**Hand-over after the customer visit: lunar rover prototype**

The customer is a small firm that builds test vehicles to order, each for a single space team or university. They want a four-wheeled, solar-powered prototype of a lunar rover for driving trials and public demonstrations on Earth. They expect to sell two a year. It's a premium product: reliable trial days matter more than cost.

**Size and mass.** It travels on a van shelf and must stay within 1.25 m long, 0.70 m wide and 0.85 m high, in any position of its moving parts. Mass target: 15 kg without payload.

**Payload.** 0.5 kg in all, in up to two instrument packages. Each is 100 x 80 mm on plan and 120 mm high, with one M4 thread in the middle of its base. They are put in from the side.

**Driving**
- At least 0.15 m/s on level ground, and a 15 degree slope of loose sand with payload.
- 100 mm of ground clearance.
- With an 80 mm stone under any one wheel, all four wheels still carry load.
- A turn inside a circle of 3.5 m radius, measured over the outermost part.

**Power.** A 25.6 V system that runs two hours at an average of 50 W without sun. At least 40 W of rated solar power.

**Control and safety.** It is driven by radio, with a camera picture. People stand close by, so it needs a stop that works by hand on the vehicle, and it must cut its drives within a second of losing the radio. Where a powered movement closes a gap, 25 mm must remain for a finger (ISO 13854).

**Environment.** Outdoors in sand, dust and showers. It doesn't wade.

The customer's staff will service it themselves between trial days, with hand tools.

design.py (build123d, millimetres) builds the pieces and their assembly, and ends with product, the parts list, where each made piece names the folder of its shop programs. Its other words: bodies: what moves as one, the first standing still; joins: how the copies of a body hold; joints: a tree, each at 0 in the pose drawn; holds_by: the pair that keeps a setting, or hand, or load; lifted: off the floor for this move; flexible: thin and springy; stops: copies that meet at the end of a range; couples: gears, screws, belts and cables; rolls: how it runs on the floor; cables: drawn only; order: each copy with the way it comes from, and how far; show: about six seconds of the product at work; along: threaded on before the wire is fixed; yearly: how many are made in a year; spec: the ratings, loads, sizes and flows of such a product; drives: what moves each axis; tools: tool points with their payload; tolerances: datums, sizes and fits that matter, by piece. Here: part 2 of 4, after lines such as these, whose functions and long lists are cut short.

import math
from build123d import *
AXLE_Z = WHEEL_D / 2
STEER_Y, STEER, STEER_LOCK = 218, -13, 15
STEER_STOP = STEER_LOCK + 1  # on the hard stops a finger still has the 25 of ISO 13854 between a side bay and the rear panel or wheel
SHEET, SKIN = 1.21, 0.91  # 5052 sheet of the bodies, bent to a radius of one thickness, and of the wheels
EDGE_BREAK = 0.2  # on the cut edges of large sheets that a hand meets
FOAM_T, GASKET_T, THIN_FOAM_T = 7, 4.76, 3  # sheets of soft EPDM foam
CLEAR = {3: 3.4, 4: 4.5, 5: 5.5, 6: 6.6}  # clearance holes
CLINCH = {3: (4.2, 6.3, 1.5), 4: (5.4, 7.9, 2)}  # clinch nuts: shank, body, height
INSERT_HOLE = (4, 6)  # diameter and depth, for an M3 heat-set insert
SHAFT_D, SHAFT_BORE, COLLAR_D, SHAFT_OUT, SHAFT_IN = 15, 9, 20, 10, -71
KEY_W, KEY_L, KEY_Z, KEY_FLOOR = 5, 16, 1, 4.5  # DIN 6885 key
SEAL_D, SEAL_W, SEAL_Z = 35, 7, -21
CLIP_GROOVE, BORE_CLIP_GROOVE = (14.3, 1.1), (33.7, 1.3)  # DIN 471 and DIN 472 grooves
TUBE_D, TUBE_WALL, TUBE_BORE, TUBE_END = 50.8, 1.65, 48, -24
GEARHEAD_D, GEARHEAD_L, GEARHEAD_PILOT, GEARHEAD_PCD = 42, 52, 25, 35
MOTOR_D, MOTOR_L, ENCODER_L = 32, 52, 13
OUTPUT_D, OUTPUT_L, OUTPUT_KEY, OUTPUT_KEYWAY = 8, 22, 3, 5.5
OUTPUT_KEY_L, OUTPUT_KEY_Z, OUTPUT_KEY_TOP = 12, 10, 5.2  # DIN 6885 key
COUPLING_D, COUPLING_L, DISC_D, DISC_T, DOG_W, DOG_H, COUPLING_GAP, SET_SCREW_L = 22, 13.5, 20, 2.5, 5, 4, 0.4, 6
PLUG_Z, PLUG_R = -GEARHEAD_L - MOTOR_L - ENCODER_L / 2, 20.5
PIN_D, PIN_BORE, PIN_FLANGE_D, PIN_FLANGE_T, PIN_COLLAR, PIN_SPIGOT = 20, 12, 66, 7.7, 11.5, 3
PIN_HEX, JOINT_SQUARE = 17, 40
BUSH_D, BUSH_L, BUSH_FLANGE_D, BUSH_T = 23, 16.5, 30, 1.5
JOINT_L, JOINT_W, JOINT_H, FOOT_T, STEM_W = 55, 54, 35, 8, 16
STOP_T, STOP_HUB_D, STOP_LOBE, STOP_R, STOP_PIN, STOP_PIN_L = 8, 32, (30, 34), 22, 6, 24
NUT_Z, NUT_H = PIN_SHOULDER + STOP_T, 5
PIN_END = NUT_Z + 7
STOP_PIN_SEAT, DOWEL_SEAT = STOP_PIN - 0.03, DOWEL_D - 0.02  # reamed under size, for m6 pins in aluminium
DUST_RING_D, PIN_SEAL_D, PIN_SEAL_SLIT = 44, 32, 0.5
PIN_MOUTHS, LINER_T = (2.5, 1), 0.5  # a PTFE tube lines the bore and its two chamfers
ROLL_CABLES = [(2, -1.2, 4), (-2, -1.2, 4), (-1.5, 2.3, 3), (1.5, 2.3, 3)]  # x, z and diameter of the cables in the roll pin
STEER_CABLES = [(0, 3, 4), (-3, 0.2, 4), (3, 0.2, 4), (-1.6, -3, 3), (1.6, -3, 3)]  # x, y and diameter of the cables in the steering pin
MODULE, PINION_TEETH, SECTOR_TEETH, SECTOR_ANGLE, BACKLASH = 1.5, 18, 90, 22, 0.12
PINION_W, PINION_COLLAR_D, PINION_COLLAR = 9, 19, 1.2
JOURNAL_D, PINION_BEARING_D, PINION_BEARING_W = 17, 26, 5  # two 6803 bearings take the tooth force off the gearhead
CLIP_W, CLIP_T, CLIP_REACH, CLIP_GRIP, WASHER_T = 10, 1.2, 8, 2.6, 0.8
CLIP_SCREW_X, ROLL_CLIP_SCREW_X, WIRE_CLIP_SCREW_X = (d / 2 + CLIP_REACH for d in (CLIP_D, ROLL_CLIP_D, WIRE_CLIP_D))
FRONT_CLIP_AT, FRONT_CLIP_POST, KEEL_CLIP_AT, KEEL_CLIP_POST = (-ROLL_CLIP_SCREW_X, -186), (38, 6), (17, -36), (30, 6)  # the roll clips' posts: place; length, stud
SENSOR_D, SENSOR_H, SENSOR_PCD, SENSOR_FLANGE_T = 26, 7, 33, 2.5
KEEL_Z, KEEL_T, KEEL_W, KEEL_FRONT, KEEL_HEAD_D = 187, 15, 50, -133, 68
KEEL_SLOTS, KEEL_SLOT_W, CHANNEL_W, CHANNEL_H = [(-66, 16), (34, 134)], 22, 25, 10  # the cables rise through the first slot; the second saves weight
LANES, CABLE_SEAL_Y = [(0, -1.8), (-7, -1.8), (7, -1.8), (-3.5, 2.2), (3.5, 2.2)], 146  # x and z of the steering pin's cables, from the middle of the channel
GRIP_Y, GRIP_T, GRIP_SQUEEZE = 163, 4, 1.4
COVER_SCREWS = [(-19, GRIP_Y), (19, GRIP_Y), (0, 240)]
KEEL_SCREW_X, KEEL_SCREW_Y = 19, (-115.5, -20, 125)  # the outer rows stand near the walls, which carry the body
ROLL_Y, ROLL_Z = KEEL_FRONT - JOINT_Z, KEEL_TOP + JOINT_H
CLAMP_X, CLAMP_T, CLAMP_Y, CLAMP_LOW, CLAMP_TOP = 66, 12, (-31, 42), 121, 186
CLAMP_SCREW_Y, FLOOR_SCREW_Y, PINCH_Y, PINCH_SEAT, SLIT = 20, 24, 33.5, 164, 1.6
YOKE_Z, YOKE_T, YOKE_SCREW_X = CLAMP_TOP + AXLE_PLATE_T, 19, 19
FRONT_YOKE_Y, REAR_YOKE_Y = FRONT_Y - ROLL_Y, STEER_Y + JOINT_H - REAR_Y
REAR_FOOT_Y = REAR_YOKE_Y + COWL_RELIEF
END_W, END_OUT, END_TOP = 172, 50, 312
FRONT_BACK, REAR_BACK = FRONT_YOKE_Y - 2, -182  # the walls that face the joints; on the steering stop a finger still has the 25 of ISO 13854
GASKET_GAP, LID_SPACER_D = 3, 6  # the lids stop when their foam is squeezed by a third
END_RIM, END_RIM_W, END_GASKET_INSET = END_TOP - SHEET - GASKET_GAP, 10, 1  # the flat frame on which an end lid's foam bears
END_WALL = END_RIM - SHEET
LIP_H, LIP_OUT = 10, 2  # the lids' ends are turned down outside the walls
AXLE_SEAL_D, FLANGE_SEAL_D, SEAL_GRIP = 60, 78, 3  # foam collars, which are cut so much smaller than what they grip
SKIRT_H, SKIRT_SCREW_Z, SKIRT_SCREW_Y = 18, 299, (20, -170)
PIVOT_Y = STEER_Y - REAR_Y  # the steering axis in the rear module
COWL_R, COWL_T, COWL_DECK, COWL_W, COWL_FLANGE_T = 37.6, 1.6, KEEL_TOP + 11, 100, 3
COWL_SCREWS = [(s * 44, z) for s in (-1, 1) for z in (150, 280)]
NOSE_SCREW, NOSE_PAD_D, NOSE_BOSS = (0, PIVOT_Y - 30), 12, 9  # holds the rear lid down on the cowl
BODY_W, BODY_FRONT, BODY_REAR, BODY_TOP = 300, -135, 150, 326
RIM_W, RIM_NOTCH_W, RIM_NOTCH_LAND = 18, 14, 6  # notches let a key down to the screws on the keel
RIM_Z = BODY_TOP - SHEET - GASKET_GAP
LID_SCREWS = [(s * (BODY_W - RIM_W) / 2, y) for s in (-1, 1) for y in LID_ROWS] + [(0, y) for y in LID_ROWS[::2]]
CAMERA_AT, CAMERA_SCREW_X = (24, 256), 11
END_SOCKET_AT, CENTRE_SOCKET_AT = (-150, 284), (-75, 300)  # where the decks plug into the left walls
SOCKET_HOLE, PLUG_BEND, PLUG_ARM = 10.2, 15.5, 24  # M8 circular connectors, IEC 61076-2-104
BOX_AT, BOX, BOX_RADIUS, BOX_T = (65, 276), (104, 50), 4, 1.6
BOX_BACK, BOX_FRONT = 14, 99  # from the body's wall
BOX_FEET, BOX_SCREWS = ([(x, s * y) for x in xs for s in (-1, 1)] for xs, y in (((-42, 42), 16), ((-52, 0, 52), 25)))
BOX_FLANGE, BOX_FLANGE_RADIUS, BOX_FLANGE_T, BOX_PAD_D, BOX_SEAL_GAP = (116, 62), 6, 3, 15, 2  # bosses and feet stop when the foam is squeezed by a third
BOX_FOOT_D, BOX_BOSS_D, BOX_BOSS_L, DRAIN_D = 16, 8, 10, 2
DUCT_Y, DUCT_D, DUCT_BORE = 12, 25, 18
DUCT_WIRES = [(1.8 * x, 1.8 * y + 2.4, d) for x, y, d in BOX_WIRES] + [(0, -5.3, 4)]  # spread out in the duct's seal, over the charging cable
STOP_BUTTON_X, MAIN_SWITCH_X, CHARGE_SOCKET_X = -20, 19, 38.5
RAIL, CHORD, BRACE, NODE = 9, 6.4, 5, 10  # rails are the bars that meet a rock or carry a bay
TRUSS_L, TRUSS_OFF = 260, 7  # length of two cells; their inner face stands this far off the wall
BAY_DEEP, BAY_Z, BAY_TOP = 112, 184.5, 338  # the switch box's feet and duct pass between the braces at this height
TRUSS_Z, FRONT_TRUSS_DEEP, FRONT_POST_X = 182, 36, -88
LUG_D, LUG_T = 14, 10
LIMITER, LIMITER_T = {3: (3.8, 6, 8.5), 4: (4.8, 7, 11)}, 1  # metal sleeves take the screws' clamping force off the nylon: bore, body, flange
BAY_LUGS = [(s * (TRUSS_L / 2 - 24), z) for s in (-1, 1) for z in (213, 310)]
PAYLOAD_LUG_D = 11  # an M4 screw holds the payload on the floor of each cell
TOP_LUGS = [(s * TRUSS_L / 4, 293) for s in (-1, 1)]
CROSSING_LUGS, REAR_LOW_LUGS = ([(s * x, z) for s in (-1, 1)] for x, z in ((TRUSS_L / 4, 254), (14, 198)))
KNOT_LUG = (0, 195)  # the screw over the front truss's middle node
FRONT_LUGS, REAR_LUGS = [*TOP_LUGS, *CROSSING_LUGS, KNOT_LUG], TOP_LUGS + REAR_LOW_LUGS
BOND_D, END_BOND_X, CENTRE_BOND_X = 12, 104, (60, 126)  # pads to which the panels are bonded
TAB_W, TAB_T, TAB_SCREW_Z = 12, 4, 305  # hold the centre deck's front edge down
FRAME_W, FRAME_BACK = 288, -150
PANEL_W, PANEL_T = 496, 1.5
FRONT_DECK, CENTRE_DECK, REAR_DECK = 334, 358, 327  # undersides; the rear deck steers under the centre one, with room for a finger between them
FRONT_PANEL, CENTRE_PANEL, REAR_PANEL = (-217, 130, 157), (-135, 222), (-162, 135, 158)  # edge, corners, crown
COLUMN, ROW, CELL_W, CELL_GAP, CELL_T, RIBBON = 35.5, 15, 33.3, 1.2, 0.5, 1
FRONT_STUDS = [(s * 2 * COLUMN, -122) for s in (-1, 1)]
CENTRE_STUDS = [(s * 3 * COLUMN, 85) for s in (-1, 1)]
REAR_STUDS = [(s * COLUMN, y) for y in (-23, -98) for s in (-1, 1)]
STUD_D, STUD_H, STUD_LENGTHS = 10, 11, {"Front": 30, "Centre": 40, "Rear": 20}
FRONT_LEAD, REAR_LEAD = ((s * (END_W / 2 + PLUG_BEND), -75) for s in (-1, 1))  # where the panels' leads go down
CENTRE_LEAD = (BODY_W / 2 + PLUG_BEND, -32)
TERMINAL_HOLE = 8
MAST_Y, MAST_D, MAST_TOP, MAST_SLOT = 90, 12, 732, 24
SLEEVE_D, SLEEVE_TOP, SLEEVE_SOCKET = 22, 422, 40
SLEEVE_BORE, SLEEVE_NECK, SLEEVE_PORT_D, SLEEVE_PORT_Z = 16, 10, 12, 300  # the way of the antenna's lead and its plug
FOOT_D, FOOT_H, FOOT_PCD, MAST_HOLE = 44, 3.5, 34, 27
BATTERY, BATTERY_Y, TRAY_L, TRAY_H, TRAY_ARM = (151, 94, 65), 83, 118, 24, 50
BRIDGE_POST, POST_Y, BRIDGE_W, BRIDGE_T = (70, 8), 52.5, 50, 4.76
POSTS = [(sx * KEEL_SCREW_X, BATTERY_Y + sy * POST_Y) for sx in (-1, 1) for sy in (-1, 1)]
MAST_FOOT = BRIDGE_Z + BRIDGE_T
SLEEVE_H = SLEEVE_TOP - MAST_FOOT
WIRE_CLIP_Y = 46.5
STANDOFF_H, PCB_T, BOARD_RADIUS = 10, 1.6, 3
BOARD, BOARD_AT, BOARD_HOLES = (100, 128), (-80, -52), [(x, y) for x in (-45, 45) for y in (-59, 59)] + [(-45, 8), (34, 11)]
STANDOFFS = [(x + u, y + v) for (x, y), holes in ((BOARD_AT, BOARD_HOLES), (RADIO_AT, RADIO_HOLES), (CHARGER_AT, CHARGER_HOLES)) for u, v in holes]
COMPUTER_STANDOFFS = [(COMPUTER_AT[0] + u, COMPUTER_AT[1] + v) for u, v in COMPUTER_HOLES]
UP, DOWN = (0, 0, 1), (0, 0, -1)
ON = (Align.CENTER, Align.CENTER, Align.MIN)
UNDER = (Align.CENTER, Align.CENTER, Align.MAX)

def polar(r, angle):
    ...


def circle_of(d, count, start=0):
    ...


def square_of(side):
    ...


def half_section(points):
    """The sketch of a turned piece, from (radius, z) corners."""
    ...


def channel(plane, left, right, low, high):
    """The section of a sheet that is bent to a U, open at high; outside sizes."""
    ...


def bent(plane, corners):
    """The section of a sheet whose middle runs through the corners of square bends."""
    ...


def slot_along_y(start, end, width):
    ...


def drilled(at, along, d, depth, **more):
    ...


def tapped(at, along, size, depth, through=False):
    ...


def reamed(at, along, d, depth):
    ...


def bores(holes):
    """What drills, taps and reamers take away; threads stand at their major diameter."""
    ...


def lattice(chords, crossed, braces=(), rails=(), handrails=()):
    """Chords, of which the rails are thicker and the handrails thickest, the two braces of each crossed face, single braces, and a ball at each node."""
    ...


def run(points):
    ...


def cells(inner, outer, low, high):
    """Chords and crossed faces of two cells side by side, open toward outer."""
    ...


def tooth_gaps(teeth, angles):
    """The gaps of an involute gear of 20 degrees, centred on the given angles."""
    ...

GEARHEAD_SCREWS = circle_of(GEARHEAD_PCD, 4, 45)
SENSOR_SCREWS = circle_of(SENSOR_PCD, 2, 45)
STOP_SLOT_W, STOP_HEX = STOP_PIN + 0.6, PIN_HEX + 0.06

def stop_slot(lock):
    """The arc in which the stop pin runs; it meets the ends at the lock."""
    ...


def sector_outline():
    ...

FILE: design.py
def make_steering_sector():
    step = 360 / SECTOR_TEETH
    with BuildPart() as sector:
        with BuildSketch():
            add(sector_outline())
            add(stop_slot(STEER_STOP), mode=Mode.SUBTRACT)
            RegularPolygon(STOP_HEX / 2, 6, major_radius=False, mode=Mode.SUBTRACT)
        extrude(amount=STOP_T)
        gaps = tooth_gaps(SECTOR_TEETH, [(k + 0.5) * step for k in range(SECTOR_TEETH) if abs((k + 0.5) * step - 90) <= SECTOR_ANGLE + step / 2])
        extrude(gaps, STOP_T, dir=UP, mode=Mode.SUBTRACT)
    return sector.part


PINION_R = MODULE * (PINION_TEETH / 2 + 1)
PINION_LOW, PINION_TOP = -PINION_COLLAR - PINION_BEARING_W - 0.5, PINION_W + PINION_COLLAR + PINION_BEARING_W + 0.5
PRESSED_JOURNAL, BONDED_JOURNAL = JOURNAL_D + 0.012, JOURNAL_D - 0.02  # the upper bearing goes on after the sector, with retaining compound
PINION_SECTION = [(OUTPUT_D / 2, PINION_TOP, 0.3), (BONDED_JOURNAL / 2, PINION_TOP, 0.5), (BONDED_JOURNAL / 2, PINION_W + PINION_COLLAR), (PINION_COLLAR_D / 2, PINION_W + PINION_COLLAR),
                  (PINION_COLLAR_D / 2, PINION_W), (PINION_R, PINION_W), (PINION_R, 0), (PINION_COLLAR_D / 2, 0),
                  (PINION_COLLAR_D / 2, -PINION_COLLAR), (PRESSED_JOURNAL / 2, -PINION_COLLAR), (PRESSED_JOURNAL / 2, PINION_LOW, 0.5), (OUTPUT_D / 2, PINION_LOW, 0.5)]


def make_steering_pinion():
    """The mesh is packed with lithium grease."""
    with BuildPart() as pinion:
        revolve(half_section(PINION_SECTION), Axis.Z)
        extrude(tooth_gaps(PINION_TEETH, [(k + 0.5) * 360 / PINION_TEETH for k in range(PINION_TEETH)]), PINION_W, dir=UP, mode=Mode.SUBTRACT)
        Box(OUTPUT_KEYWAY, OUTPUT_KEY, 2 * PINION_TOP, align=(Align.MIN, Align.CENTER, Align.CENTER), mode=Mode.SUBTRACT)
    return pinion.part


ROLL_HOUSING_Y = KEEL_FRONT + JOINT_L / 2


def keel_outline():
    """Its tail is round about the steering axis, so that its gap to the cowl stays the same, and too narrow for a finger, at every angle."""
    with BuildSketch() as outline:
        with Locations((0, STEER_Y)):
            Rectangle(KEEL_W, STEER_Y - KEEL_FRONT, align=(Align.CENTER, Align.MAX))
            Circle(KEEL_HEAD_D / 2)
        fillet(outline.vertices().filter_by(lambda v: BODY_REAR < v.Y < STEER_Y - 1), 6.8)
    return outline.face()


def keel_channel():
    """Under the keel, the cables run from the slot to the steering pin."""
    return slot_along_y(KEEL_FRONT + 8, STEER_Y + CHANNEL_W / 2, CHANNEL_W)


def keel_holes():
    holes = [tapped((x, ROLL_HOUSING_Y + y, KEEL_T), DOWN, 5, KEEL_T, through=True) for x, y in square_of(JOINT_SQUARE)]
    holes += [reamed((s * JOINT_SQUARE / 2, ROLL_HOUSING_Y, KEEL_T), DOWN, DOWEL_SEAT, 9) for s in (-1, 1)]
    holes += [tapped((x, y, KEEL_T), DOWN, 4, KEEL_T, through=True) for x, y in POSTS + COVER_SCREWS + [KEEL_CLIP_AT] + [(s * KEEL_SCREW_X, y) for s in (-1, 1) for y in KEEL_SCREW_Y]]
    return holes + [drilled((x, STEER_Y + y, KEEL_T), DOWN, CLEAR[5], KEEL_T + 1) for x, y in square_of(JOINT_SQUARE)] + [reamed((0, STEER_Y, KEEL_T), DOWN, PIN_D, KEEL_T + 2)]


def make_keel():
    with BuildPart() as keel:
        extrude(keel_outline(), KEEL_T, dir=UP)
        add(bores(keel_holes()), mode=Mode.SUBTRACT)
        extrude([slot_along_y(*ends, KEEL_SLOT_W) for ends in KEEL_SLOTS], KEEL_T, dir=UP, mode=Mode.SUBTRACT)
        extrude(keel_channel(), CHANNEL_H, dir=UP, mode=Mode.SUBTRACT)
        chamfer(keel.edges().filter_by(GeomType.CIRCLE).filter_by(lambda e: abs(e.radius - PIN_D / 2) < 0.01), 0.8)
    return keel.part


def make_keel_cover():
    """Shuts the cable channel between the centre body and the steering pin, and passes between the pin's screws."""
    front, step, tail = BODY_REAR + 0.5, COVER_SCREWS[0][1] + 8, COVER_SCREWS[-1][1] + 6
    with BuildPart() as cover:
        with BuildSketch() as flat:
            with Locations((0, front)):
                Rectangle(KEEL_W - 1, step - front, align=(Align.CENTER, Align.MIN))
                Rectangle(CHANNEL_W + 5, tail - front, align=(Align.CENTER, Align.MIN))
            fillet(flat.vertices(), 2)
            with Locations(*COVER_SCREWS):
                Circle(CLEAR[4] / 2, mode=Mode.SUBTRACT)
        extrude(amount=SHEET)
    return cover.part


# ---------------------------------------------------------------- bodies

END_FLOOR = CLAMP_LOW - SHEET
BODY_FLOOR = KEEL_Z - SHEET


def floor_screws(yoke_y):
    return [(sx * CLAMP_X, sy * FLOOR_SCREW_Y) for sx in (-1, 1) for sy in (-1, 1)] + [(0, yoke_y + YOKE_T / 2)]


def end_tub(back, yoke_y, lugs):
    with BuildPart() as tub:
        extrude(channel(Plane.YZ, back, END_OUT, END_FLOOR, END_WALL), END_W / 2 - SHEET, both=True)
        add(bores([drilled((x, y, END_FLOOR), UP, CLEAR[4], 2) for x, y in floor_screws(yoke_y)]), mode=Mode.SUBTRACT)
        add(bores([drilled((x, END_OUT, z), (0, -1, 0), CLINCH[4][0], 2) for x, z in lugs]), mode=Mode.SUBTRACT)
    return tub.part


def make_front_tub():
    with BuildPart() as tub:
        add(end_tub(FRONT_BACK, FRONT_YOKE_Y, FRONT_LUGS))
        camera = [drilled((CAMERA_AT[0] + x, END_OUT, CAMERA_AT[1]), (0, -1, 0), d, 2) for x, d in ((0, 13), (-CAMERA_SCREW_X, CLEAR[3]), (CAMERA_SCREW_X, CLEAR[3]))]
        add(bores([drilled((0, FRONT_BACK, ROLL_Z), (0, 1, 0), PIN_FLANGE_D + 2, 2, flat=True), *camera]), mode=Mode.SUBTRACT)
    return tub.part


def cowl_plan(r):
    """Round behind the steering axis, and straight from there to the face of the cowl's flanges."""
    with BuildSketch() as plan:
        with Locations((0, PIVOT_Y)):
            Circle(r)
            Rectangle(2 * r, r, align=(Align.CENTER, Align.MAX))
        with Locations((0, REAR_BACK - COWL_FLANGE_T)):
            Rectangle(4 * r, 2 * r, align=(Align.CENTER, Align.MAX), mode=Mode.SUBTRACT)
    return plan.face()


def rear_tub_as_bent():
    with BuildPart() as tub:
        add(end_tub(REAR_BACK, REAR_FOOT_Y, REAR_LUGS))
        extrude(cowl_plan(COWL_R + 0.3), END_TOP, dir=UP, mode=Mode.SUBTRACT)
        add(bores([drilled((x, REAR_BACK, z), (0, 1, 0), CLINCH[3][0], 2) for x, z in COWL_SCREWS]), mode=Mode.SUBTRACT)
    return tub.part


def make_rear_tub():
    """The edges of its opening for the cowl are broken; the others lie in the welds."""
    with BuildPart() as tub:
        add(rear_tub_as_bent())
        opening = tub.edges().filter_by(lambda e: abs((e @ 0.5).X) < COWL_R + 1 and (e @ 0.5).Y < PIVOT_Y + COWL_R + 1)
        chamfer(opening.filter_by(lambda e: e.length > 1.2 * SHEET), EDGE_BREAK)
    return tub.part


def make_steering_cowl():
    """Closes the rear body round the steering joint. The keel's round tail turns in the round pocket under its deck, the pin rises through the deck and a dust ring,
    and the hood above is round about the axis, so that it never nears the centre body. A bead of sealant joins it to the tub and its rim; it is left out"""
    inner, face = COWL_R - COWL_T, REAR_BACK - COWL_FLANGE_T
    with BuildPart() as cowl:
        with BuildSketch(Plane.XY.offset(COWL_DECK)):
            with Locations((0, PIVOT_Y)):
                Circle(COWL_R)
            with Locations((0, REAR_BACK)):
                Rectangle(COWL_W, COWL_FLANGE_T, align=(Align.CENTER, Align.MAX))
        extrude(amount=END_WALL - COWL_DECK)
        with Locations((0, PIVOT_Y, COWL_DECK + COWL_T)):
            Cylinder(inner, END_WALL, align=ON, mode=Mode.SUBTRACT)
        with Locations((0, REAR_BACK, COWL_DECK + COWL_T)):
            Box(COWL_W, COWL_W, END_WALL, align=(Align.CENTER, Align.MIN, Align.MIN), mode=Mode.SUBTRACT)
        with BuildSketch(Plane.XY.offset(END_WALL)):
            with Locations(NOSE_SCREW):
                Circle(NOSE_BOSS / 2)
                Rectangle(NOSE_BOSS, NOSE_SCREW[1] - PIVOT_Y + COWL_R - COWL_T / 2, align=(Align.CENTER, Align.MAX))
        extrude(amount=-NOSE_BOSS)
        with BuildSketch(Plane.XY.offset(END_FLOOR)):
            add(cowl_plan(COWL_R))
            with Locations((0, face)):
                Rectangle(COWL_W, COWL_FLANGE_T, align=(Align.CENTER, Align.MIN))
        extrude(amount=COWL_DECK + COWL_T - END_FLOOR)
        with Locations((0, PIVOT_Y)):
            Cylinder(inner, COWL_DECK, align=ON, mode=Mode.SUBTRACT)
        holes = [drilled((x, face, z), (0, 1, 0), LIMITER[3][1], COWL_FLANGE_T, flat=True) for x, z in COWL_SCREWS]
        holes += [drilled((0, PIVOT_Y, COWL_DECK), UP, BUSH_FLANGE_D + 3, COWL_T, flat=True), drilled((*NOSE_SCREW, END_WALL), DOWN, *INSERT_HOLE, flat=True)]
        add(bores(holes), mode=Mode.SUBTRACT)
    return cowl.part


def end_side_outline(back, socket):
    """Flat, as (y, z) of its module."""
    with BuildSketch() as flat:
        with Locations((back, END_FLOOR)):
            Rectangle(END_OUT - back, END_WALL - END_FLOOR, align=(Align.MIN, Align.MIN))
        fillet(flat.vertices().group_by(Axis.Y)[0], 2 * SHEET)
        with Locations((0, AXLE_Z)):
            Circle(TUBE_D / 2 + 0.8, mode=Mode.SUBTRACT)
        with Locations(*[(y, SKIRT_SCREW_Z) for y in SKIRT_SCREW_Y]):
            Circle(CLINCH[3][0] / 2, mode=Mode.SUBTRACT)
        if socket:
            with Locations(END_SOCKET_AT):
                Circle(SOCKET_HOLE / 2, mode=Mode.SUBTRACT)
    return flat.face()


def end_side(back, socket, outside):
    """The edge of its outer face, which looks along outside, is broken; the inner one lies in the weld."""
    with BuildPart() as side:
        extrude(end_side_outline(back, socket), SHEET, dir=UP)
        chamfer(side.faces().sort_by(Axis((0, 0, 0), outside))[-1].outer_wire().edges(), EDGE_BREAK)
    return side.part


def make_front_side():
    return end_side(FRONT_BACK, socket=False, outside=UP)


def make_front_socket_side():
    return end_side(FRONT_BACK, socket=True, outside=DOWN)


def make_rear_side():
    return end_side(REAR_BACK, socket=False, outside=DOWN)


def make_rear_socket_side():
    return end_side(REAR_BACK, socket=True, outside=UP)


SKIRT_X = END_W / 2 + 0.2 + SHEET


def end_lid(back, studs):
    with BuildPart() as lid:
        extrude(channel(Plane.XZ.offset(END_GASKET_INSET - END_OUT), -SKIRT_X, SKIRT_X, END_TOP, END_TOP - SKIRT_H), END_OUT - back - 2 * END_GASKET_INSET, dir=(0, -1, 0))
        extrude(channel(Plane.YZ, back - LIP_OUT, END_OUT + LIP_OUT, END_TOP, END_TOP - LIP_H), SKIRT_X - 2.5 * SHEET, both=True)
        add(bores([drilled((x, y, END_TOP), DOWN, CLINCH[4][0], 2) for x, y in studs]), mode=Mode.SUBTRACT)
        add(bores([drilled((s * SKIRT_X, y, SKIRT_SCREW_Z), (-s, 0, 0), 3.8, 2) for s in (-1, 1) for y in SKIRT_SCREW_Y]), mode=Mode.SUBTRACT)
    return lid.part


def make_front_lid():
    return end_lid(FRONT_BACK, FRONT_STUDS)


def make_rear_lid():
    with BuildPart() as lid:
        add(end_lid(REAR_BACK, REAR_STUDS))
        with Locations((0, REAR_BACK + END_GASKET_INSET, END_TOP)):
            Box(COWL_W + 4, LIP_H, LIP_H, align=(Align.CENTER, Align.MAX, Align.MAX), mode=Mode.SUBTRACT)
        with BuildSketch(Plane.XY.offset(END_TOP)):  # roofs the cowl
            with Locations((0, REAR_BACK)):
                Rectangle(COWL_W, 2 * (COWL_FLANGE_T + LIP_OUT))
            with Locations((0, PIVOT_Y)):
                Circle(COWL_R + LIP_OUT)
            with Locations(NOSE_SCREW):
                Circle(2, mode=Mode.SUBTRACT)
        extrude(amount=-SHEET)
    return lid.part


def end_frame(back, inset, thickness, nose_hole=0):
    """A flat strip along the walls of an end body; with a hole for the nose screw, it goes round the cowl's hood too."""
    with BuildPart() as frame:
        with BuildSketch():
            for edge, mode in ((inset, Mode.ADD), (inset + END_RIM_W, Mode.SUBTRACT)):
                with Locations((0, (back + END_OUT) / 2)):
                    RectangleRounded(END_W - 2 * edge, END_OUT - back - 2 * edge, 1, mode=mode)
                if nose_hole:
                    with Locations((0, PIVOT_Y)):
                        Circle(COWL_R - edge, mode=mode)
            if nose_hole:
                with Locations(NOSE_SCREW):
                    Circle(NOSE_PAD_D / 2)
                    Circle(nose_hole / 2, mode=Mode.SUBTRACT)
        extrude(amount=thickness)
    return frame.part


def make_front_rim():
    return end_frame(FRONT_BACK, 0, SHEET)


def make_rear_rim():
    return end_frame(REAR_BACK, 0, SHEET, nose_hole=4)


def make_front_gasket():
    return end_frame(FRONT_BACK, END_GASKET_INSET, GASKET_T)


def make_rear_gasket():
    return end_frame(REAR_BACK, END_GASKET_INSET, GASKET_T, nose_hole=LID_SPACER_D - 0.4)


def make_centre_tub():
    x, rim, low, high = (BODY_W - SHEET) / 2, BODY_W / 2 - RIM_W, BODY_FLOOR + SHEET / 2, RIM_Z - SHEET / 2
    with BuildPart() as tub:
        section = bent(Plane.XZ.offset(-BODY_FRONT - SHEET), [(-rim, high), (-x, high), (-x, low), (x, low), (x, high), (rim, high)])
        extrude(section, BODY_REAR - BODY_FRONT - 2 * SHEET, dir=(0, 1, 0))
        holes = [drilled((s * KEEL_SCREW_X, y, BODY_FLOOR), UP, CLEAR[4], 2) for s in (-1, 1) for y in KEEL_SCREW_Y]
        holes += [drilled((u, v, BODY_FLOOR), UP, CLINCH[3][0], 2) for u, v in STANDOFFS + COMPUTER_STANDOFFS] + [drilled((u, v, RIM_Z), DOWN, CLINCH[3][0], 2) for u, v in LID_SCREWS[:6]]
        holes += [drilled((s * BODY_W / 2, y, z), (-s, 0, 0), CLINCH[4][0], 2) for s in (-1, 1) for y, z in BAY_LUGS]
        holes += [drilled((BODY_W / 2, BOX_AT[0] + u, BOX_AT[1] + v), (-1, 0, 0), CLINCH[4][0], 2) for u, v in BOX_FEET]
        holes += [drilled((BODY_W / 2, *at), (-1, 0, 0), d, 2, flat=True) for at, d in (((BOX_AT[0], BOX_AT[1] + DUCT_Y), DUCT_BORE), (CENTRE_SOCKET_AT, SOCKET_HOLE))]
        add(bores(holes), mode=Mode.SUBTRACT)
    return tub.part


def centre_wall():
    """The outer face lies on y = 0, and the rim for the gasket points to +y."""
    width = BODY_W - 2 * RIM_W - 1
    with BuildPart() as wall:
        with BuildSketch(Plane.XZ):
            with Locations((0, BODY_FLOOR)):
                RectangleRounded(BODY_W, RIM_Z - BODY_FLOOR, 2 * SHEET, align=(Align.CENTER, Align.MIN))
            with Locations((0, RIM_Z)):
                Rectangle(width + 3, 8, mode=Mode.SUBTRACT)  # bend reliefs, which the corner welds fill
        extrude(amount=-SHEET)
        extrude(bent(Plane.YZ, [(SHEET / 2, RIM_Z - 6), (SHEET / 2, RIM_Z - SHEET / 2), (RIM_W, RIM_Z - SHEET / 2)]), width / 2, both=True)
        with BuildSketch(Plane.XY.offset(RIM_Z)):
            with Locations(*[(s * JOINT_SQUARE / 2, RIM_W) for s in (-1, 1)]):
                RectangleRounded(RIM_NOTCH_W, 2 * (RIM_W - RIM_NOTCH_LAND), 3)
        extrude(amount=-SHEET, mode=Mode.SUBTRACT)
        add(bores([drilled((0, RIM_W / 2, RIM_Z), DOWN, CLINCH[3][0], 2)]), mode=Mode.SUBTRACT)
    return wall.part


def make_front_wall():
    with BuildPart() as wall:
        add(centre_wall())
        tabs = [drilled((x, 0, TAB_SCREW_Z), (0, 1, 0), CLINCH[4][0], 2) for x, y in CENTRE_STUDS]
        add(bores([drilled((0, 0, ROLL_Z), (0, 1, 0), BUSH_FLANGE_D + 3, 2, flat=True), *tabs]), mode=Mode.SUBTRACT)
    return wall.part


def rear_wall_as_bent():
    with BuildPart() as wall:
        add(centre_wall())
        with Locations((0, 0, KEEL_Z)):
            Box(KEEL_W + 1, 4, 2 * KEEL_T + 1, mode=Mode.SUBTRACT)  # a bead of sealant shuts the gap round the keel; it is left out
    return wall.part


def make_rear_wall():
    """The edge of its outer face is broken, up to the bend."""
    with BuildPart() as wall:
        add(rear_wall_as_bent())
        outline = wall.faces().sort_by(Axis.Y)[0].outer_wire().edges()
        chamfer(outline.filter_by(lambda e: (e @ 0.5).Z < BODY_FLOOR + 2 * KEEL_T or abs((e @ 0.5).X) > BODY_W / 2 - RIM_W + 2), EDGE_BREAK)
    return wall.part


def make_centre_lid():
    with BuildPart() as lid:
        with BuildSketch():
            with Locations((0, (BODY_FRONT + BODY_REAR) / 2)):
                RectangleRounded(BODY_W, BODY_REAR - BODY_FRONT, 3)
            for places, d in ((LID_SCREWS, 4), (CENTRE_STUDS, CLINCH[4][0]), ([(0, MAST_Y)], MAST_HOLE)):
                with Locations(*places):
                    Circle(d / 2, mode=Mode.SUBTRACT)
        extrude(amount=SHEET)
    return lid.part


def make_lid_gasket():
    with BuildPart() as gasket:
        with BuildSketch():
            with Locations((0, (BODY_FRONT + BODY_REAR) / 2)):
                RectangleRounded(BODY_W, BODY_REAR - BODY_FRONT, 3)
                RectangleRounded(BODY_W - 2 * RIM_W, BODY_REAR - BODY_FRONT - 2 * RIM_W, 3, mode=Mode.SUBTRACT)
            with Locations(*LID_SCREWS):
                Circle(LID_SPACER_D / 2 - 0.2, mode=Mode.SUBTRACT)  # grips the spacer
        extrude(amount=GASKET_T)
    return gasket.part


def box_flange():
    """The land for the switch plate's gasket, which goes all round each screw."""
    with BuildSketch() as flange:
        RectangleRounded(*BOX_FLANGE, BOX_FLANGE_RADIUS)
        RectangleRounded(BOX[0] - 2 * BOX_T, BOX[1] - 2 * BOX_T, BOX_RADIUS - BOX_T, mode=Mode.SUBTRACT)
        with Locations(*BOX_SCREWS):
            Circle(BOX_PAD_D / 2)
        RectangleRounded(*BOX_FLANGE, BOX_FLANGE_RADIUS, mode=Mode.INTERSECT)
    return flange.face()


def make_switch_box():
    """Stands on four feet and a duct for its wires, which pass between the braces of the bay; the body's wall is z = 0. A hole in its underside drains condensation."""
    rim = BOX_FRONT - BOX_SEAL_GAP
    with BuildPart() as box:
        with BuildSketch(Plane.XY.offset(BOX_BACK)):
            RectangleRounded(*BOX, BOX_RADIUS)
        extrude(amount=rim - BOX_BACK)
        offset(amount=-BOX_T, openings=box.faces().sort_by(Axis.Z)[-1])
        extrude(Pos(0, 0, rim) * box_flange(), BOX_FLANGE_T, dir=DOWN)
        with Locations(*BOX_FEET):
            Cylinder(BOX_FOOT_D / 2, BOX_BACK, align=ON)
        with Locations(*[(x, y, BOX_FRONT) for x, y in BOX_SCREWS]):
            Cylinder(BOX_BOSS_D / 2, BOX_BOSS_L, align=UNDER)
        with Locations((0, DUCT_Y, BOX_SEAL_GAP)):
            Cylinder(DUCT_D / 2, BOX_BACK - BOX_SEAL_GAP, align=ON)
            Cylinder(DUCT_BORE / 2, 2 * BOX_BACK, align=ON, mode=Mode.SUBTRACT)
        holes = [drilled((x, y, z), UP, d, BOX_BACK, flat=True) for x, y in BOX_FEET for z, d in ((0, LIMITER[4][1]), (LUG_T, LIMITER[4][2] + 1))]
        holes += [drilled((x, y, BOX_FRONT), DOWN, *INSERT_HOLE, flat=True) for x, y in BOX_SCREWS]
        add(bores(holes + [drilled((0, -BOX[1] / 2, 1.5 * BOX_BACK), (0, 1, 0), DRAIN_D, BOX_T, flat=True)]), mode=Mode.SUBTRACT)
    return box.part


def make_box_gasket():
    with BuildPart() as gasket:
        with BuildSketch():
            add(box_flange())
            with Locations(*BOX_SCREWS):
                Circle(BOX_BOSS_D / 2, mode=Mode.SUBTRACT)
        extrude(amount=THIN_FOAM_T)
    return gasket.part


def duct_seal(wires):
    with BuildPart() as seal:
        with BuildSketch():
            Circle(DUCT_D / 2 + 1)
            for x, y, d in wires:
                with Locations((x, y)):
                    Circle(d / 2, mode=Mode.SUBTRACT)
        extrude(amount=THIN_FOAM_T)
    return seal.part


def make_duct_seal():
    """Squeezed between the box's duct and the body's wall, it shuts both round each wire."""
    return duct_seal(DUCT_WIRES)


def make_switch_plate():
    with BuildPart() as plate:
        with BuildSketch():
            RectangleRounded(*BOX_FLANGE, BOX_FLANGE_RADIUS)
            for places, d in ((BOX_SCREWS, 3.8), ([(STOP_BUTTON_X, 0)], 22.3), ([(MAIN_SWITCH_X, 0)], 12.2), ([(CHARGE_SOCKET_X, 0)], SOCKET_HOLE)):
                with Locations(*places):
                    Circle(d / 2, mode=Mode.SUBTRACT)
        extrude(amount=SHEET)
    return plate.part


def post_holes(depth):
    return [drilled((x, y - BATTERY_Y, 0), UP, CLEAR[4], depth) for x, y in POSTS]


def make_battery_tray():
    half = BATTERY[0] / 2 + 1 + SHEET
    with BuildPart() as tray:
        with BuildSketch() as cross:
            Rectangle(KEEL_W, TRAY_L)
            Rectangle(2 * KEEL_W, TRAY_ARM)
            fillet(cross.vertices().filter_by(lambda v: abs(v.X) < KEEL_W - 1), 5)
        extrude(amount=SHEET)
        extrude(channel(Plane.XZ, -half, half, 0, TRAY_H), TRAY_ARM / 2, both=True)
        add(bores(post_holes(2)), mode=Mode.SUBTRACT)
    return tray.part


FOOT_SCREWS = circle_of(FOOT_PCD, 4, 45)


def mast_bridge_outline():
    with BuildSketch() as outline:
        RectangleRounded(BRIDGE_W, TRAY_L, 5)
    return outline.face()


def mast_bridge_holes():
    threads = [(x, MAST_Y + y) for x, y in FOOT_SCREWS] + [(0, WIRE_CLIP_Y + WIRE_CLIP_SCREW_X)]
    return post_holes(BRIDGE_T + 1) + [tapped((x, y - BATTERY_Y, 0), UP, 4, BRIDGE_T, through=True) for x, y in threads]


def make_mast_bridge():
    """Takes a knock on the mast down to the keel, and presses the battery into its tray."""
    with BuildPart() as bridge:
        extrude(mast_bridge_outline(), BRIDGE_T, dir=UP)
        add(bores(mast_bridge_holes()), mode=Mode.SUBTRACT)
    return bridge.part


def make_battery_pad():
    with BuildPart() as pad:
        with BuildSketch():
            RectangleRounded(BRIDGE_W - 4, BATTERY[1] - 14, 4)
        extrude(amount=FOAM_T)
    return pad.part


def channel_plug(width, low, high, thickness):
    """A soft block across the keel's channel, with a hole for each cable."""
    with BuildPart() as plug:
        with BuildSketch():
            with Locations((0, (low + high) / 2)):
                RectangleRounded(width, high - low, 2)
            for lane, (x, y, d) in zip(LANES, STEER_CABLES):
                with Locations(lane):
                    Circle(d / 2, mode=Mode.SUBTRACT)
        extrude(amount=thickness)
    return plug.part


def make_cable_seal():
    """Shuts the keel's channel where it leaves the centre body; the foam is squeezed between the cables and the walls."""
    return channel_plug(CHANNEL_W + 2, -CHANNEL_H / 2 - 1, CHANNEL_H / 2 + 1, THIN_FOAM_T)


def make_cable_grip():
    """The keel's cover squeezes two of them between its screws, so that they hold the steering joint's cables on the side of the centre body."""
    return channel_plug(CHANNEL_W, -(CHANNEL_H + GRIP_SQUEEZE) / 2, (CHANNEL_H + GRIP_SQUEEZE) / 2, GRIP_T)


def make_pin_seal():
    """Covers the roll pin's bore; it is slit, and is laid round the cables once they are threaded."""
    with BuildPart() as seal:
        with BuildSketch():
            Circle(PIN_SEAL_D / 2)
            Circle(3, mode=Mode.SUBTRACT)
            for x, z, d in ROLL_CABLES:
                with Locations((x, z)):
                    Circle(d / 2, mode=Mode.SUBTRACT)
            Rectangle(PIN_SEAL_SLIT, PIN_SEAL_D, align=(Align.CENTER, Align.MAX), mode=Mode.SUBTRACT)
        extrude(amount=FOAM_T)
    return seal.part


def foam_ring(outside, inside):
    with BuildPart() as ring:
        with BuildSketch():
            Circle(outside / 2)
            Circle(inside / 2, mode=Mode.SUBTRACT)
        extrude(amount=GASKET_T)
    return ring.part


def make_dust_ring():
    """Squeezed by 30% between the flange of a joint pin and the front wall or the cowl's deck."""
    return foam_ring(DUST_RING_D, BUSH_FLANGE_D + 3)

def make_axle_seal():
    """Covers the gap round the axle tube in the side of a body."""
    return foam_ring(AXLE_SEAL_D, TUBE_D - SEAL_GRIP)


def make_flange_seal():
    """Covers the gap round the roll pin's flange in the front body."""
    return foam_ring(FLANGE_SEAL_D, PIN_FLANGE_D - SEAL_GRIP)


def make_control_board():
    with BuildPart() as board:
        with BuildSketch():
            RectangleRounded(*BOARD, BOARD_RADIUS)
            with Locations(*BOARD_HOLES):
                Circle(1.6, mode=Mode.SUBTRACT)
        extrude(amount=PCB_T)
    return board.part


# ---------------------------------------------------------------- lattices, deck and mast

def make_side_bay():
    """Two open payload cells; the body's wall is y = 0."""
    chords, backs, sides, floors = cells(TRUSS_OFF, TRUSS_OFF + BAY_DEEP, BAY_Z, BAY_TOP)
    outer_chords = [(a, b) for a, b in chords if a[0] != b[0] and a[1] > TRUSS_OFF]
    inner_posts = [(a, b) for a, b in chords if a[2] != b[2] and a[1] == TRUSS_OFF]
    with BuildPart() as bay:
        with BuildSketch(Plane.XZ):
            for x, z in BAY_LUGS:
                SlotCenterPoint(((x + math.copysign(TRUSS_L / 2 - 5.5, x)) / 2, z), (x, z), LUG_D)
        extrude(amount=-LUG_T)
        add(lattice(chords, backs + sides + floors, rails=inner_posts, handrails=outer_chords))
        with Locations(*[(s * TRUSS_L / 4, TRUSS_OFF + BAY_DEEP / 2, BAY_Z) for s in (-1, 1)]):
            Cylinder(PAYLOAD_LUG_D / 2, CHORD)
            Cylinder(2.4, CHORD, mode=Mode.SUBTRACT)
        add(bores([drilled((x, 0, z), (0, 1, 0), LIMITER[4][1], LUG_T + 1, flat=True) for x, z in BAY_LUGS]), mode=Mode.SUBTRACT)
    return bay.part


def bond_pads(places, deck):
    return [Pos(x, y, deck - NODE + 1) * Solid.make_cylinder(BOND_D / 2, NODE - 1) for x, y in places]


def end_truss(chords, crossed, braces, deck, studs, lugs, low_lugs, rails=()):
    """The given cells on the end wall, with a frame that runs back over the lid and carries the panel."""
    top, inner, half = deck - NODE / 2, END_OUT + TRUSS_OFF, TRUSS_L / 2
    rows = sorted({y for x, y in studs} | {FRAME_BACK}, reverse=True)
    frame = [bar for x in (-half, 0, half) for bar in run([(x, y, top) for y in (inner, *rows)])]
    frame += [bar for y in rows for bar in run([(x, y, top) for x in (-half, 0, half)])]
    with BuildPart() as truss:
        with BuildSketch(Plane.XZ.offset(-END_OUT)):
            add(low_lugs)
            for x, z in TOP_LUGS:
                SlotCenterPoint((x, (z + top - 5.5) / 2), (x, z), LUG_D)
        extrude(amount=-LUG_T)
        with Locations((0, END_OUT, END_TOP - LIP_H - 1)):
            Box(END_W, 2 * LIP_OUT + 1, deck, align=ON, mode=Mode.SUBTRACT)  # room for the lid's lip
        with Locations(*[(x, y, END_TOP) for x, y in studs]):
            Cylinder(LUG_D / 2, deck - END_TOP, align=ON)
        add(bond_pads([(s * END_BOND_X, y) for s in (-1, 1) for y in (inner, FRAME_BACK)], deck))
        add(lattice(chords + frame, crossed, braces, rails))
        holes = [drilled((x, END_OUT, z), (0, 1, 0), LIMITER[4][1], LUG_T + 1, flat=True) for x, z in lugs]
        holes += [drilled((x, END_OUT + LUG_T, z), (0, 1, 0), LIMITER[4][2] + 1, LIMITER_T, flat=True) for x, z in lugs if x == 0]  # a seat for the sleeve on the middle post
        add(bores(holes + [drilled((x, y, END_TOP), UP, 4.8, 30) for x, y in studs]), mode=Mode.SUBTRACT)
    return truss.part


def make_front_truss():
    inner, top = END_OUT + TRUSS_OFF, FRONT_DECK - NODE / 2
    outer = inner + FRONT_TRUSS_DEEP
    chords, backs, sides, floors = cells(inner, outer, TRUSS_Z, top)
    chords.remove(((0, outer, TRUSS_Z), (0, outer, top)))
    post = ((FRONT_POST_X, inner, TRUSS_Z - 3), (FRONT_POST_X, inner, top + 3))
    with BuildSketch() as low_lugs:
        with Locations(*CROSSING_LUGS, KNOT_LUG):
            Circle(LUG_D / 2 + 2)
    return end_truss(chords, backs, [(side[1], side[3]) for side in sides[::2]] + [post], FRONT_DECK, FRONT_STUDS, FRONT_LUGS, low_lugs.sketch)


def make_rear_truss():
    inner = END_OUT + TRUSS_OFF
    chords, backs, sides, floors = cells(inner, inner + BAY_DEEP, TRUSS_Z, REAR_DECK - NODE / 2)
    with BuildSketch() as low_lugs:
        SlotCenterPoint((0, REAR_LUGS[-1][1]), REAR_LUGS[-1], LUG_D)
    return end_truss(chords, backs + sides + floors, [], REAR_DECK, REAR_STUDS, REAR_LUGS, low_lugs.sketch, rails=[(a, b) for a, b in chords if a[1] == b[1]])


def make_deck_frame():
    z, half, ys = CENTRE_DECK - NODE / 2, FRAME_W / 2, (-TRUSS_L / 2, 0, TRUSS_L / 2)
    xs = (-half, *[x for x, y in CENTRE_STUDS], half)
    chords = [bar for y in ys for bar in run([(x, y, z) for x in xs])] + [bar for x in xs for bar in run([(x, y, z) for y in ys])]
    crossed = [[(xs[1], a, z), (xs[2], a, z), (xs[2], b, z), (xs[1], b, z)] for a, b in run(ys)]
    with BuildPart() as frame:
        with Locations(*[(x, y, BODY_TOP) for x, y in CENTRE_STUDS]):
            Cylinder(LUG_D / 2, CENTRE_DECK - BODY_TOP, align=ON)
        with BuildSketch(Plane.XZ.offset(-BODY_FRONT)):
            for x, y in CENTRE_STUDS:
                SlotCenterPoint((x, (TAB_SCREW_Z + BODY_TOP) / 2), (x, TAB_SCREW_Z), TAB_W)
        extrude(amount=TAB_T)
        with Locations(*[(x, BODY_FRONT - TAB_T, BODY_TOP) for x, y in CENTRE_STUDS]):
            Box(TAB_W, ys[0] + NODE / 2 + 0.5 - BODY_FRONT + TAB_T, z + 1 - BODY_TOP, align=(Align.CENTER, Align.MIN, Align.MIN))  # stands on the lid
        add(bond_pads([(s * x, y) for s in (-1, 1) for x in CENTRE_BOND_X for y in ys[::2]], CENTRE_DECK))
        add(lattice(chords, crossed))
        tabs = [drilled((x, BODY_FRONT, TAB_SCREW_Z), (0, -1, 0), LIMITER[4][1], TAB_T, flat=True) for x, y in CENTRE_STUDS]
        add(bores([drilled((x, y, BODY_TOP), UP, 4.8, 40) for x, y in CENTRE_STUDS] + tabs), mode=Mode.SUBTRACT)
    return frame.part


def end_panel_outline(edge, corner, crown):
    half = PANEL_W / 2
    with BuildSketch() as outline:
        with BuildLine():
            Polyline((-half, corner), (-half, edge), (half, edge), (half, corner))
            ThreePointArc((half, corner), (0, crown), (-half, corner))
        make_face()
        fillet(outline.vertices(), 3)
    return outline.face()


def centre_panel_outline():
    with BuildSketch() as outline:
        with Locations((0, sum(CENTRE_PANEL) / 2)):
            RectangleRounded(PANEL_W, CENTRE_PANEL[1] - CENTRE_PANEL[0], 3)
        add(slot_along_y(CENTRE_PANEL[0] - MAST_SLOT, MAST_Y + MAST_SLOT / 2, MAST_SLOT), mode=Mode.SUBTRACT)
    return outline.face()


def panel_holes(studs, lead):
    return [drilled((x, y, PANEL_T), DOWN, 5, PANEL_T) for x, y in studs] + [drilled((*lead, PANEL_T), DOWN, TERMINAL_HOLE, PANEL_T)]


def deck_panel(outline, studs, lead):
    with BuildPart() as panel:
        extrude(outline, PANEL_T, dir=UP)
        add(bores(panel_holes(studs, lead)), mode=Mode.SUBTRACT)
    return panel.part


def make_front_panel():
    return deck_panel(end_panel_outline(*FRONT_PANEL), FRONT_STUDS, FRONT_LEAD)


def make_centre_panel():
    return deck_panel(centre_panel_outline(), CENTRE_STUDS, CENTRE_LEAD)


def make_rear_panel():
    return deck_panel(end_panel_outline(*REAR_PANEL), REAR_STUDS, REAR_LEAD)


SOCKET_Z = SLEEVE_H - SLEEVE_SOCKET
SLEEVE_SECTION = [(MAST_D / 2 + 0.1, SLEEVE_H, 0.5), (SLEEVE_D / 2, SLEEVE_H, 1.5), (SLEEVE_D / 2, FOOT_H, 1.5), (FOOT_D / 2, FOOT_H, 0.5), (FOOT_D / 2, 0), (SLEEVE_BORE / 2, 0),
                  (SLEEVE_BORE / 2, SOCKET_Z - 5), (SLEEVE_NECK / 2, SOCKET_Z - 5), (SLEEVE_NECK / 2, SOCKET_Z), (MAST_D / 2 + 0.1, SOCKET_Z)]


def sleeve_holes():
    port = drilled((0, -SLEEVE_D / 2, SLEEVE_PORT_Z - MAST_FOOT), (0, 1, 0), SLEEVE_PORT_D, 7)
    return [drilled((x, y, 0), UP, CLEAR[4], FOOT_H + 1) for x, y in FOOT_SCREWS] + [port]


def make_mast_sleeve():
    with BuildPart() as sleeve:
        revolve(half_section(SLEEVE_SECTION), Axis.Z)
        add(bores(sleeve_holes()), mode=Mode.SUBTRACT)
    return sleeve.part


# ---------------------------------------------------------------- bought parts

def make_cell_laminate(layout, studs, lead):
    """Strings of cells, linked by ribbons along their edges and across their ends, with the lead's terminal underneath."""
    start, strings = layout
    both = [(s * (column + 0.5) * COLUMN, first, last) for column, first, last in strings for s in (-1, 1)]
    with BuildSketch() as field:
        for x, first, last in both:
            with Locations((x, start + (first + last) * ROW / 2)):
                Rectangle(CELL_W, (last - first) * ROW - CELL_GAP)
        with Locations(*[(s * (column + 1) * COLUMN, start + (first + 0.5) * ROW) for column, first, last in strings[:-1] for s in (-1, 1)]):
            Rectangle(COLUMN / 2, 2 * RIBBON)
        with Locations((0, start + (strings[0][2] - 0.5) * ROW)):
            Rectangle((2 * strings[0][0] + 0.5) * COLUMN, 2 * RIBBON)
    gaps = [Pos(x, start + row * ROW) * Wire.make_rect(CELL_W - 2 * RIBBON, CELL_GAP) for x, first, last in both for row in range(first + 1, last)]
    with BuildPart() as laminate:
        with Locations(lead):
            Cylinder(3, PANEL_T, align=UNDER)
        extrude(Face(field.face().outer_wire(), field.face().inner_wires() + gaps), CELL_T, dir=UP)
        with Locations(*studs):
            Cylinder(STUD_D / 2 + 0.6, 2, mode=Mode.SUBTRACT)
    return laminate.part


def make_antenna():
    with BuildPart() as antenna:
        Cylinder(MAST_D / 2, MAST_TOP - SLEEVE_TOP + SLEEVE_SOCKET, align=ON)
        chamfer(antenna.edges().filter_by(GeomType.CIRCLE), 1)
        Cylinder(3.2, 9, align=UNDER)  # the lead's boot
    return antenna.part


def make_panel_stud(length):
    with BuildPart() as stud:
        Cylinder(STUD_D / 2, STUD_H, align=ON)
        fillet(stud.edges().group_by(Axis.Z)[-1], 3)
        Cylinder(2, length, align=UNDER)
    return stud.part


def make_screw(size, length, button=False):
    """ISO 4762 cap screw or ISO 7380 button head."""
    head, high, key = (1.9 * size, 0.55 * size, {2.5: 1.5, 3: 2, 4: 2.5, 5: 3}[size]) if button else ({4: 7, 5: 8.5, 6: 10}[size], size, size - 1)
    rim = [(head / 2, 0.15 * high), (0.42 * head, 0.55 * high), (0.24 * head, high)] if button else [(head / 2, high, 0.08 * size)]
    with BuildPart() as screw:
        revolve(half_section([(0, -length), (size / 2, -length, 0.12 * size), (size / 2, 0), (head / 2, 0), *rim, (0, high)]), Axis.Z)
        with BuildSketch(Plane.XY.offset(high)):
            RegularPolygon(key / 2, 6, major_radius=False)
        extrude(amount=-0.55 * high, mode=Mode.SUBTRACT)
    return screw.part


def make_set_screw():
    with BuildPart() as screw:
        revolve(half_section([(0, -SET_SCREW_L), (1.5, -SET_SCREW_L, 0.35), (1.5, 0), (0, 0)]), Axis.Z)
        with BuildSketch():
            RegularPolygon(0.75, 6, major_radius=False)
        extrude(amount=-2, mode=Mode.SUBTRACT)
    return screw.part


def make_ring(points):
    """Any plain round part, from its half section."""
    with BuildPart() as ring:
        revolve(half_section(points), Axis.Z)
    return ring.part


def make_dowel(d, length):
    return make_ring([(0, 0), (d / 2, 0, d / 10), (d / 2, length, d / 10), (0, length)])


def make_clinch_nut(size):
    shank, body, high = CLINCH[size]
    return make_ring([(size / 2, -0.9), (shank / 2, -0.9), (shank / 2, 0), (body / 2, 0), (body / 2, high), (size / 2, high)])


def make_standoff(size):
    return make_ring([(size / 2, 0), (CLINCH[3][0] / 2, 0), (CLINCH[3][0] / 2, STANDOFF_H), (size / 2, STANDOFF_H)])


def make_inner_ring(bore, shoulder, width):
    return make_ring([(bore / 2, 0, 0.3), (shoulder / 2, 0), (shoulder / 2, width), (bore / 2, width, 0.3)])


def make_outer_ring(lip, shoulder, outside, width):
    """With its two seals, which reach in to the diameter of the lip."""
    return make_ring([(lip / 2, 0.3), (shoulder / 2, 0.3), (shoulder / 2, 0), (outside / 2, 0, 0.3), (outside / 2, width, 0.3), (shoulder / 2, width), (shoulder / 2, width - 0.3), (lip / 2, width - 0.3)])


def make_shaft_seal():
    """The dust lip and the closed face look outboard."""
    r, outer = COLLAR_D / 2, SEAL_D / 2
    return make_ring([(outer, 0, 0.5), (outer, SEAL_W, 0.5), (r + 1.6, SEAL_W), (r, 6.7), (r, 6.3), (r + 1.5, 5.2), (r, 2), (r + 1.6, 0.4), (r + 2.6, 1), (r + 2.6, 3), (r + 2.1, 5), (outer - 2, 5), (outer - 2, 0)])


def make_bush():
    return make_ring([(PIN_D / 2, BUSH_T, 0.45), (BUSH_FLANGE_D / 2, BUSH_T, 0.3), (BUSH_FLANGE_D / 2, 0), (BUSH_D / 2, 0), (BUSH_D / 2, BUSH_T - BUSH_L, 0.7), (PIN_D / 2, BUSH_T - BUSH_L)])


def make_grommet(hole, bore, outside):
    """For sheet up to 1.5, whose top is z = 0."""
    groove, inner, lip = hole / 2, bore / 2, outside / 2
    return make_ring([(inner, 1.5), (lip, 1.5, 0.5), (lip, 0), (groove, 0), (groove, -1.5), (lip, -1.5), (lip, -3, 0.5), (inner, -3)])


def make_spacer(bore, outside, length):
    return make_ring([(bore / 2, 0), (outside / 2, 0, 0.2), (outside / 2, length, 0.2), (bore / 2, length)])


def make_insert():
    return make_ring([(1.5, -4), (2, -4), (2, 0), (1.5, 0)])


def make_limiter(size, length):
    """Its end bears on the wall at z = 0, and its flange keeps the nylon there."""
    bore, body, flange = (d / 2 for d in LIMITER[size])
    return make_ring([(bore, 0), (body, 0, 0.15), (body, length), (flange, length), (flange, length + LIMITER_T, 0.2), (bore, length + LIMITER_T)])


def make_washer():
    return make_ring([(2.15, 0), (4.5, 0), (4.5, WASHER_T), (2.15, WASHER_T)])


def make_pin_liner():
    """Curled up, it goes in with its small flare ahead, and springs open in the pin."""
    r, (low, high) = PIN_BORE / 2, PIN_MOUTHS
    outside = [(r + low, -PIN_SPIGOT), (r, low - PIN_SPIGOT), (r, PIN_END - high), (r + high, PIN_END)]
    inside = [(r + high, PIN_END + 0.7), (r - LINER_T, PIN_END - high + 0.2), (r - LINER_T, low - PIN_SPIGOT - 0.2), (r + low, -PIN_SPIGOT - 0.7)]
    with BuildPart() as liner:
        revolve(half_section(outside + inside), Axis.Z, 356)
    return liner.part


def make_cable_clip(d):
    """Drawn closed; the cables run along y."""
    r, bend = (d + CLIP_T) / 2, 1 + CLIP_T / 2  # to the middle of the band
    loop_z, leg_z, screw = r + CLIP_T / 2, CLIP_GRIP - CLIP_T / 2, d / 2 + CLIP_REACH
    fall = math.degrees(math.asin((loop_z - leg_z - bend) / (r + bend)))
    knee, end = polar(r + bend, fall)[0], screw + CLIP_W / 2
    with BuildPart() as clip:
        with BuildLine(Plane.XZ) as path:
            Line((end, CLIP_T / 2), (0, CLIP_T / 2))
            CenterArc((0, loop_z), r, -90, -270 - fall)
            CenterArc((knee, leg_z + bend), bend, 180 - fall, 90 + fall)
            Line((knee, leg_z), (end, leg_z))
        with BuildSketch(Plane((end, 0, CLIP_T / 2), x_dir=(0, 1, 0), z_dir=(-1, 0, 0))):
            Rectangle(CLIP_W, CLIP_T)
        sweep(path=path.line)
        with Locations((screw, 0)):
            Cylinder(2.2, d, mode=Mode.SUBTRACT)
        fillet(clip.edges().filter_by(Axis.Z).group_by(Axis.X)[-1], 0.4 * CLIP_W)
    return clip.part


def make_angle_sensor():
    """It reads the magnet that turns in its recess, without touching it; its lead leaves toward -x."""
    with BuildPart() as sensor:
        with BuildSketch():
            SlotCenterPoint((0, 0), SENSOR_SCREWS[0], 8)
            with Locations(*SENSOR_SCREWS):
                Circle(CLEAR[3] / 2, mode=Mode.SUBTRACT)
        extrude(amount=SENSOR_FLANGE_T)
        Cylinder(SENSOR_D / 2, SENSOR_H, align=ON)
        Cylinder(7, 4.5, align=ON, mode=Mode.SUBTRACT)
    return sensor.part


def make_sensor_magnet():
    return make_ring([(0, -4), (OUTPUT_D / 2 - 0.02, -4, 0.4), (OUTPUT_D / 2 - 0.02, 0), (5, 0), (5, 5, 0.4), (0, 5)])


def make_panel_socket():
    return make_ring([(0, -15), (2.4, -15), (2.4, -12), (5, -12), (5, 0), (6.5, 0), (6.5, 3, 0.4), (4, 3), (4, -4), (2.7, -4), (2.7, 2.5), (0, 2.5)])


def make_socket_cap():
    return make_ring([(0, 3), (3, 3), (3, -2), (4, -2, 0.4), (4, 3), (5.5, 3), (5.5, 7, 0.6), (0, 7)])


def make_deck_plug():
    """Screwed into its socket; the lead leaves along +x."""
    with BuildPart() as plug:
        revolve(half_section([(0, 3.5), (2.8, 3.5), (2.8, -3.5), (4, -3.5, 0.4), (4, 3), (5, 3), (5, 7.5), (6.25, 7.5), (6.25, PLUG_BEND + 6.25), (0, PLUG_BEND + 6.25)]), Axis.Z)
        fillet(plug.edges().group_by(Axis.Z)[-1], 3)
        with BuildSketch(Plane.YZ):
            with Locations((0, PLUG_BEND)):
                Circle(5.5)
        extrude(amount=PLUG_ARM)
    return plug.part


def make_shaft_circlip():
    inner = CLIP_GROOVE[0] / 2
    with BuildPart() as clip:
        with BuildSketch():
            with Locations((0, 0.44)):
                Circle(inner + 1.76)
            with Locations((0, -7.5)):
                RectangleRounded(10, 5, 1)
            Circle(inner, mode=Mode.SUBTRACT)
            Rectangle(3.3, 20, align=(Align.CENTER, Align.MAX), mode=Mode.SUBTRACT)
            with Locations((-3.35, -8.3), (3.35, -8.3)):
                Circle(0.85, mode=Mode.SUBTRACT)
        extrude(amount=1)
    return clip.part


def make_bore_circlip():
    outer = BORE_CLIP_GROOVE[0] / 2
    with BuildPart() as clip:
        with BuildSketch():
            Circle(outer)
            with Locations((0, -0.64)):
                Circle(outer - 2.56, mode=Mode.SUBTRACT)
            with Locations((0, -14)):
                RectangleRounded(17, 6.6, 1)
            Circle(outer, mode=Mode.INTERSECT)
            Rectangle(6.6, 20, align=(Align.CENTER, Align.MAX), mode=Mode.SUBTRACT)
            with Locations((-5.8, -12.7), (5.8, -12.7)):
                Circle(1.25, mode=Mode.SUBTRACT)
        extrude(amount=1.2)
    return clip.part


def make_key():
    with BuildPart() as key:
        with BuildSketch():
            SlotOverall(KEY_L, KEY_W)
        extrude(amount=KEY_W)
        chamfer(key.edges().group_by(Axis.Z)[0] + key.edges().group_by(Axis.Z)[-1], 0.3)
    return key.part


def make_lock_nut():
    with BuildPart() as nut:
        revolve(half_section([(PIN_HEX / 2, 0), (14, 0, 1), (14, NUT_H, 0.3), (PIN_HEX / 2, NUT_H)]), Axis.Z)
        with PolarLocations(14, 4):
            Box(4, 4, 2 * NUT_H, mode=Mode.SUBTRACT)
    return nut.part


def make_hex_nut(size, across, high):
    with BuildPart() as nut:
        with BuildSketch():
            RegularPolygon(across / 2, 6, major_radius=False)
            Circle(size / 2, mode=Mode.SUBTRACT)
        extrude(amount=high)
    return nut.part


def make_post(length, stud):
    """A hexagon standoff, tapped at z = 0, with a stud at its far end."""
    with BuildPart() as post:
        with BuildSketch():
            RegularPolygon(4, 6, major_radius=False)
        extrude(amount=length)
        Cylinder(2, 12, align=ON, mode=Mode.SUBTRACT)
        with Locations((0, 0, length)):
            Cylinder(2, stud, align=ON)
    return post.part


def make_gearhead():
    with BuildPart() as head:
        r, pilot = GEARHEAD_D / 2, GEARHEAD_PILOT / 2 - 0.02
        revolve(half_section([(0, -GEARHEAD_L), (r, -GEARHEAD_L, 0.5), (r, 0, 0.5), (pilot, 0), (pilot, 2.5, 0.4), (OUTPUT_D / 2 + 0.05, 2.5), (OUTPUT_D / 2 + 0.05, -10), (0, -10)]), Axis.Z)
        with Locations(*GEARHEAD_SCREWS):
            Cylinder(2, 9, align=UNDER, mode=Mode.SUBTRACT)
    return head.part


def make_motor():
    with BuildPart() as motor:
        with Locations((0, 0, -GEARHEAD_L)):
            Cylinder(MOTOR_D / 2, MOTOR_L, align=UNDER)
        with Locations((0, 0, PLUG_Z)):
            Cylinder(MOTOR_D / 2 - 1, ENCODER_L)
            Box(PLUG_R, 12, 8, align=(Align.MIN, Align.CENTER, Align.CENTER))  # keyed six-way socket
    return motor.part


def make_output_shaft():
    with BuildPart() as shaft:
        revolve(half_section([(0, -9.9), (OUTPUT_D / 2 - 0.01, -9.9), (OUTPUT_D / 2 - 0.01, OUTPUT_L, 0.4), (0, OUTPUT_L)]), Axis.Z)
        with BuildSketch(Plane.YZ):
            with Locations((0, OUTPUT_KEY_Z)):
                SlotOverall(OUTPUT_KEY_L, OUTPUT_KEY - 0.02, rotation=90)
        extrude(amount=OUTPUT_KEY_TOP)
    return shaft.part


BATTERY_PLUG = (-58, -24, BATTERY[2] + 8)


def make_battery():
    with BuildPart() as battery:
        Box(*BATTERY, align=ON)
        fillet(battery.edges(), 3)
        with Locations(BATTERY_PLUG):
            Box(16, 8, 8, align=UNDER)  # keyed XT60 socket
    return battery.part


def make_module(size, holes, blocks, hole_d=CLEAR[3]):
    """A bought electronic module: its board, and its chips and sockets as (x, y, width, length, height)."""
    with BuildPart() as module:
        with BuildSketch():
            RectangleRounded(*size, 3)
            with Locations(*holes):
                Circle(hole_d / 2, mode=Mode.SUBTRACT)
        extrude(amount=PCB_T)
        for x, y, *box in blocks:
            with Locations((x, y, PCB_T)):
                Box(*box, align=ON)
    return module.part
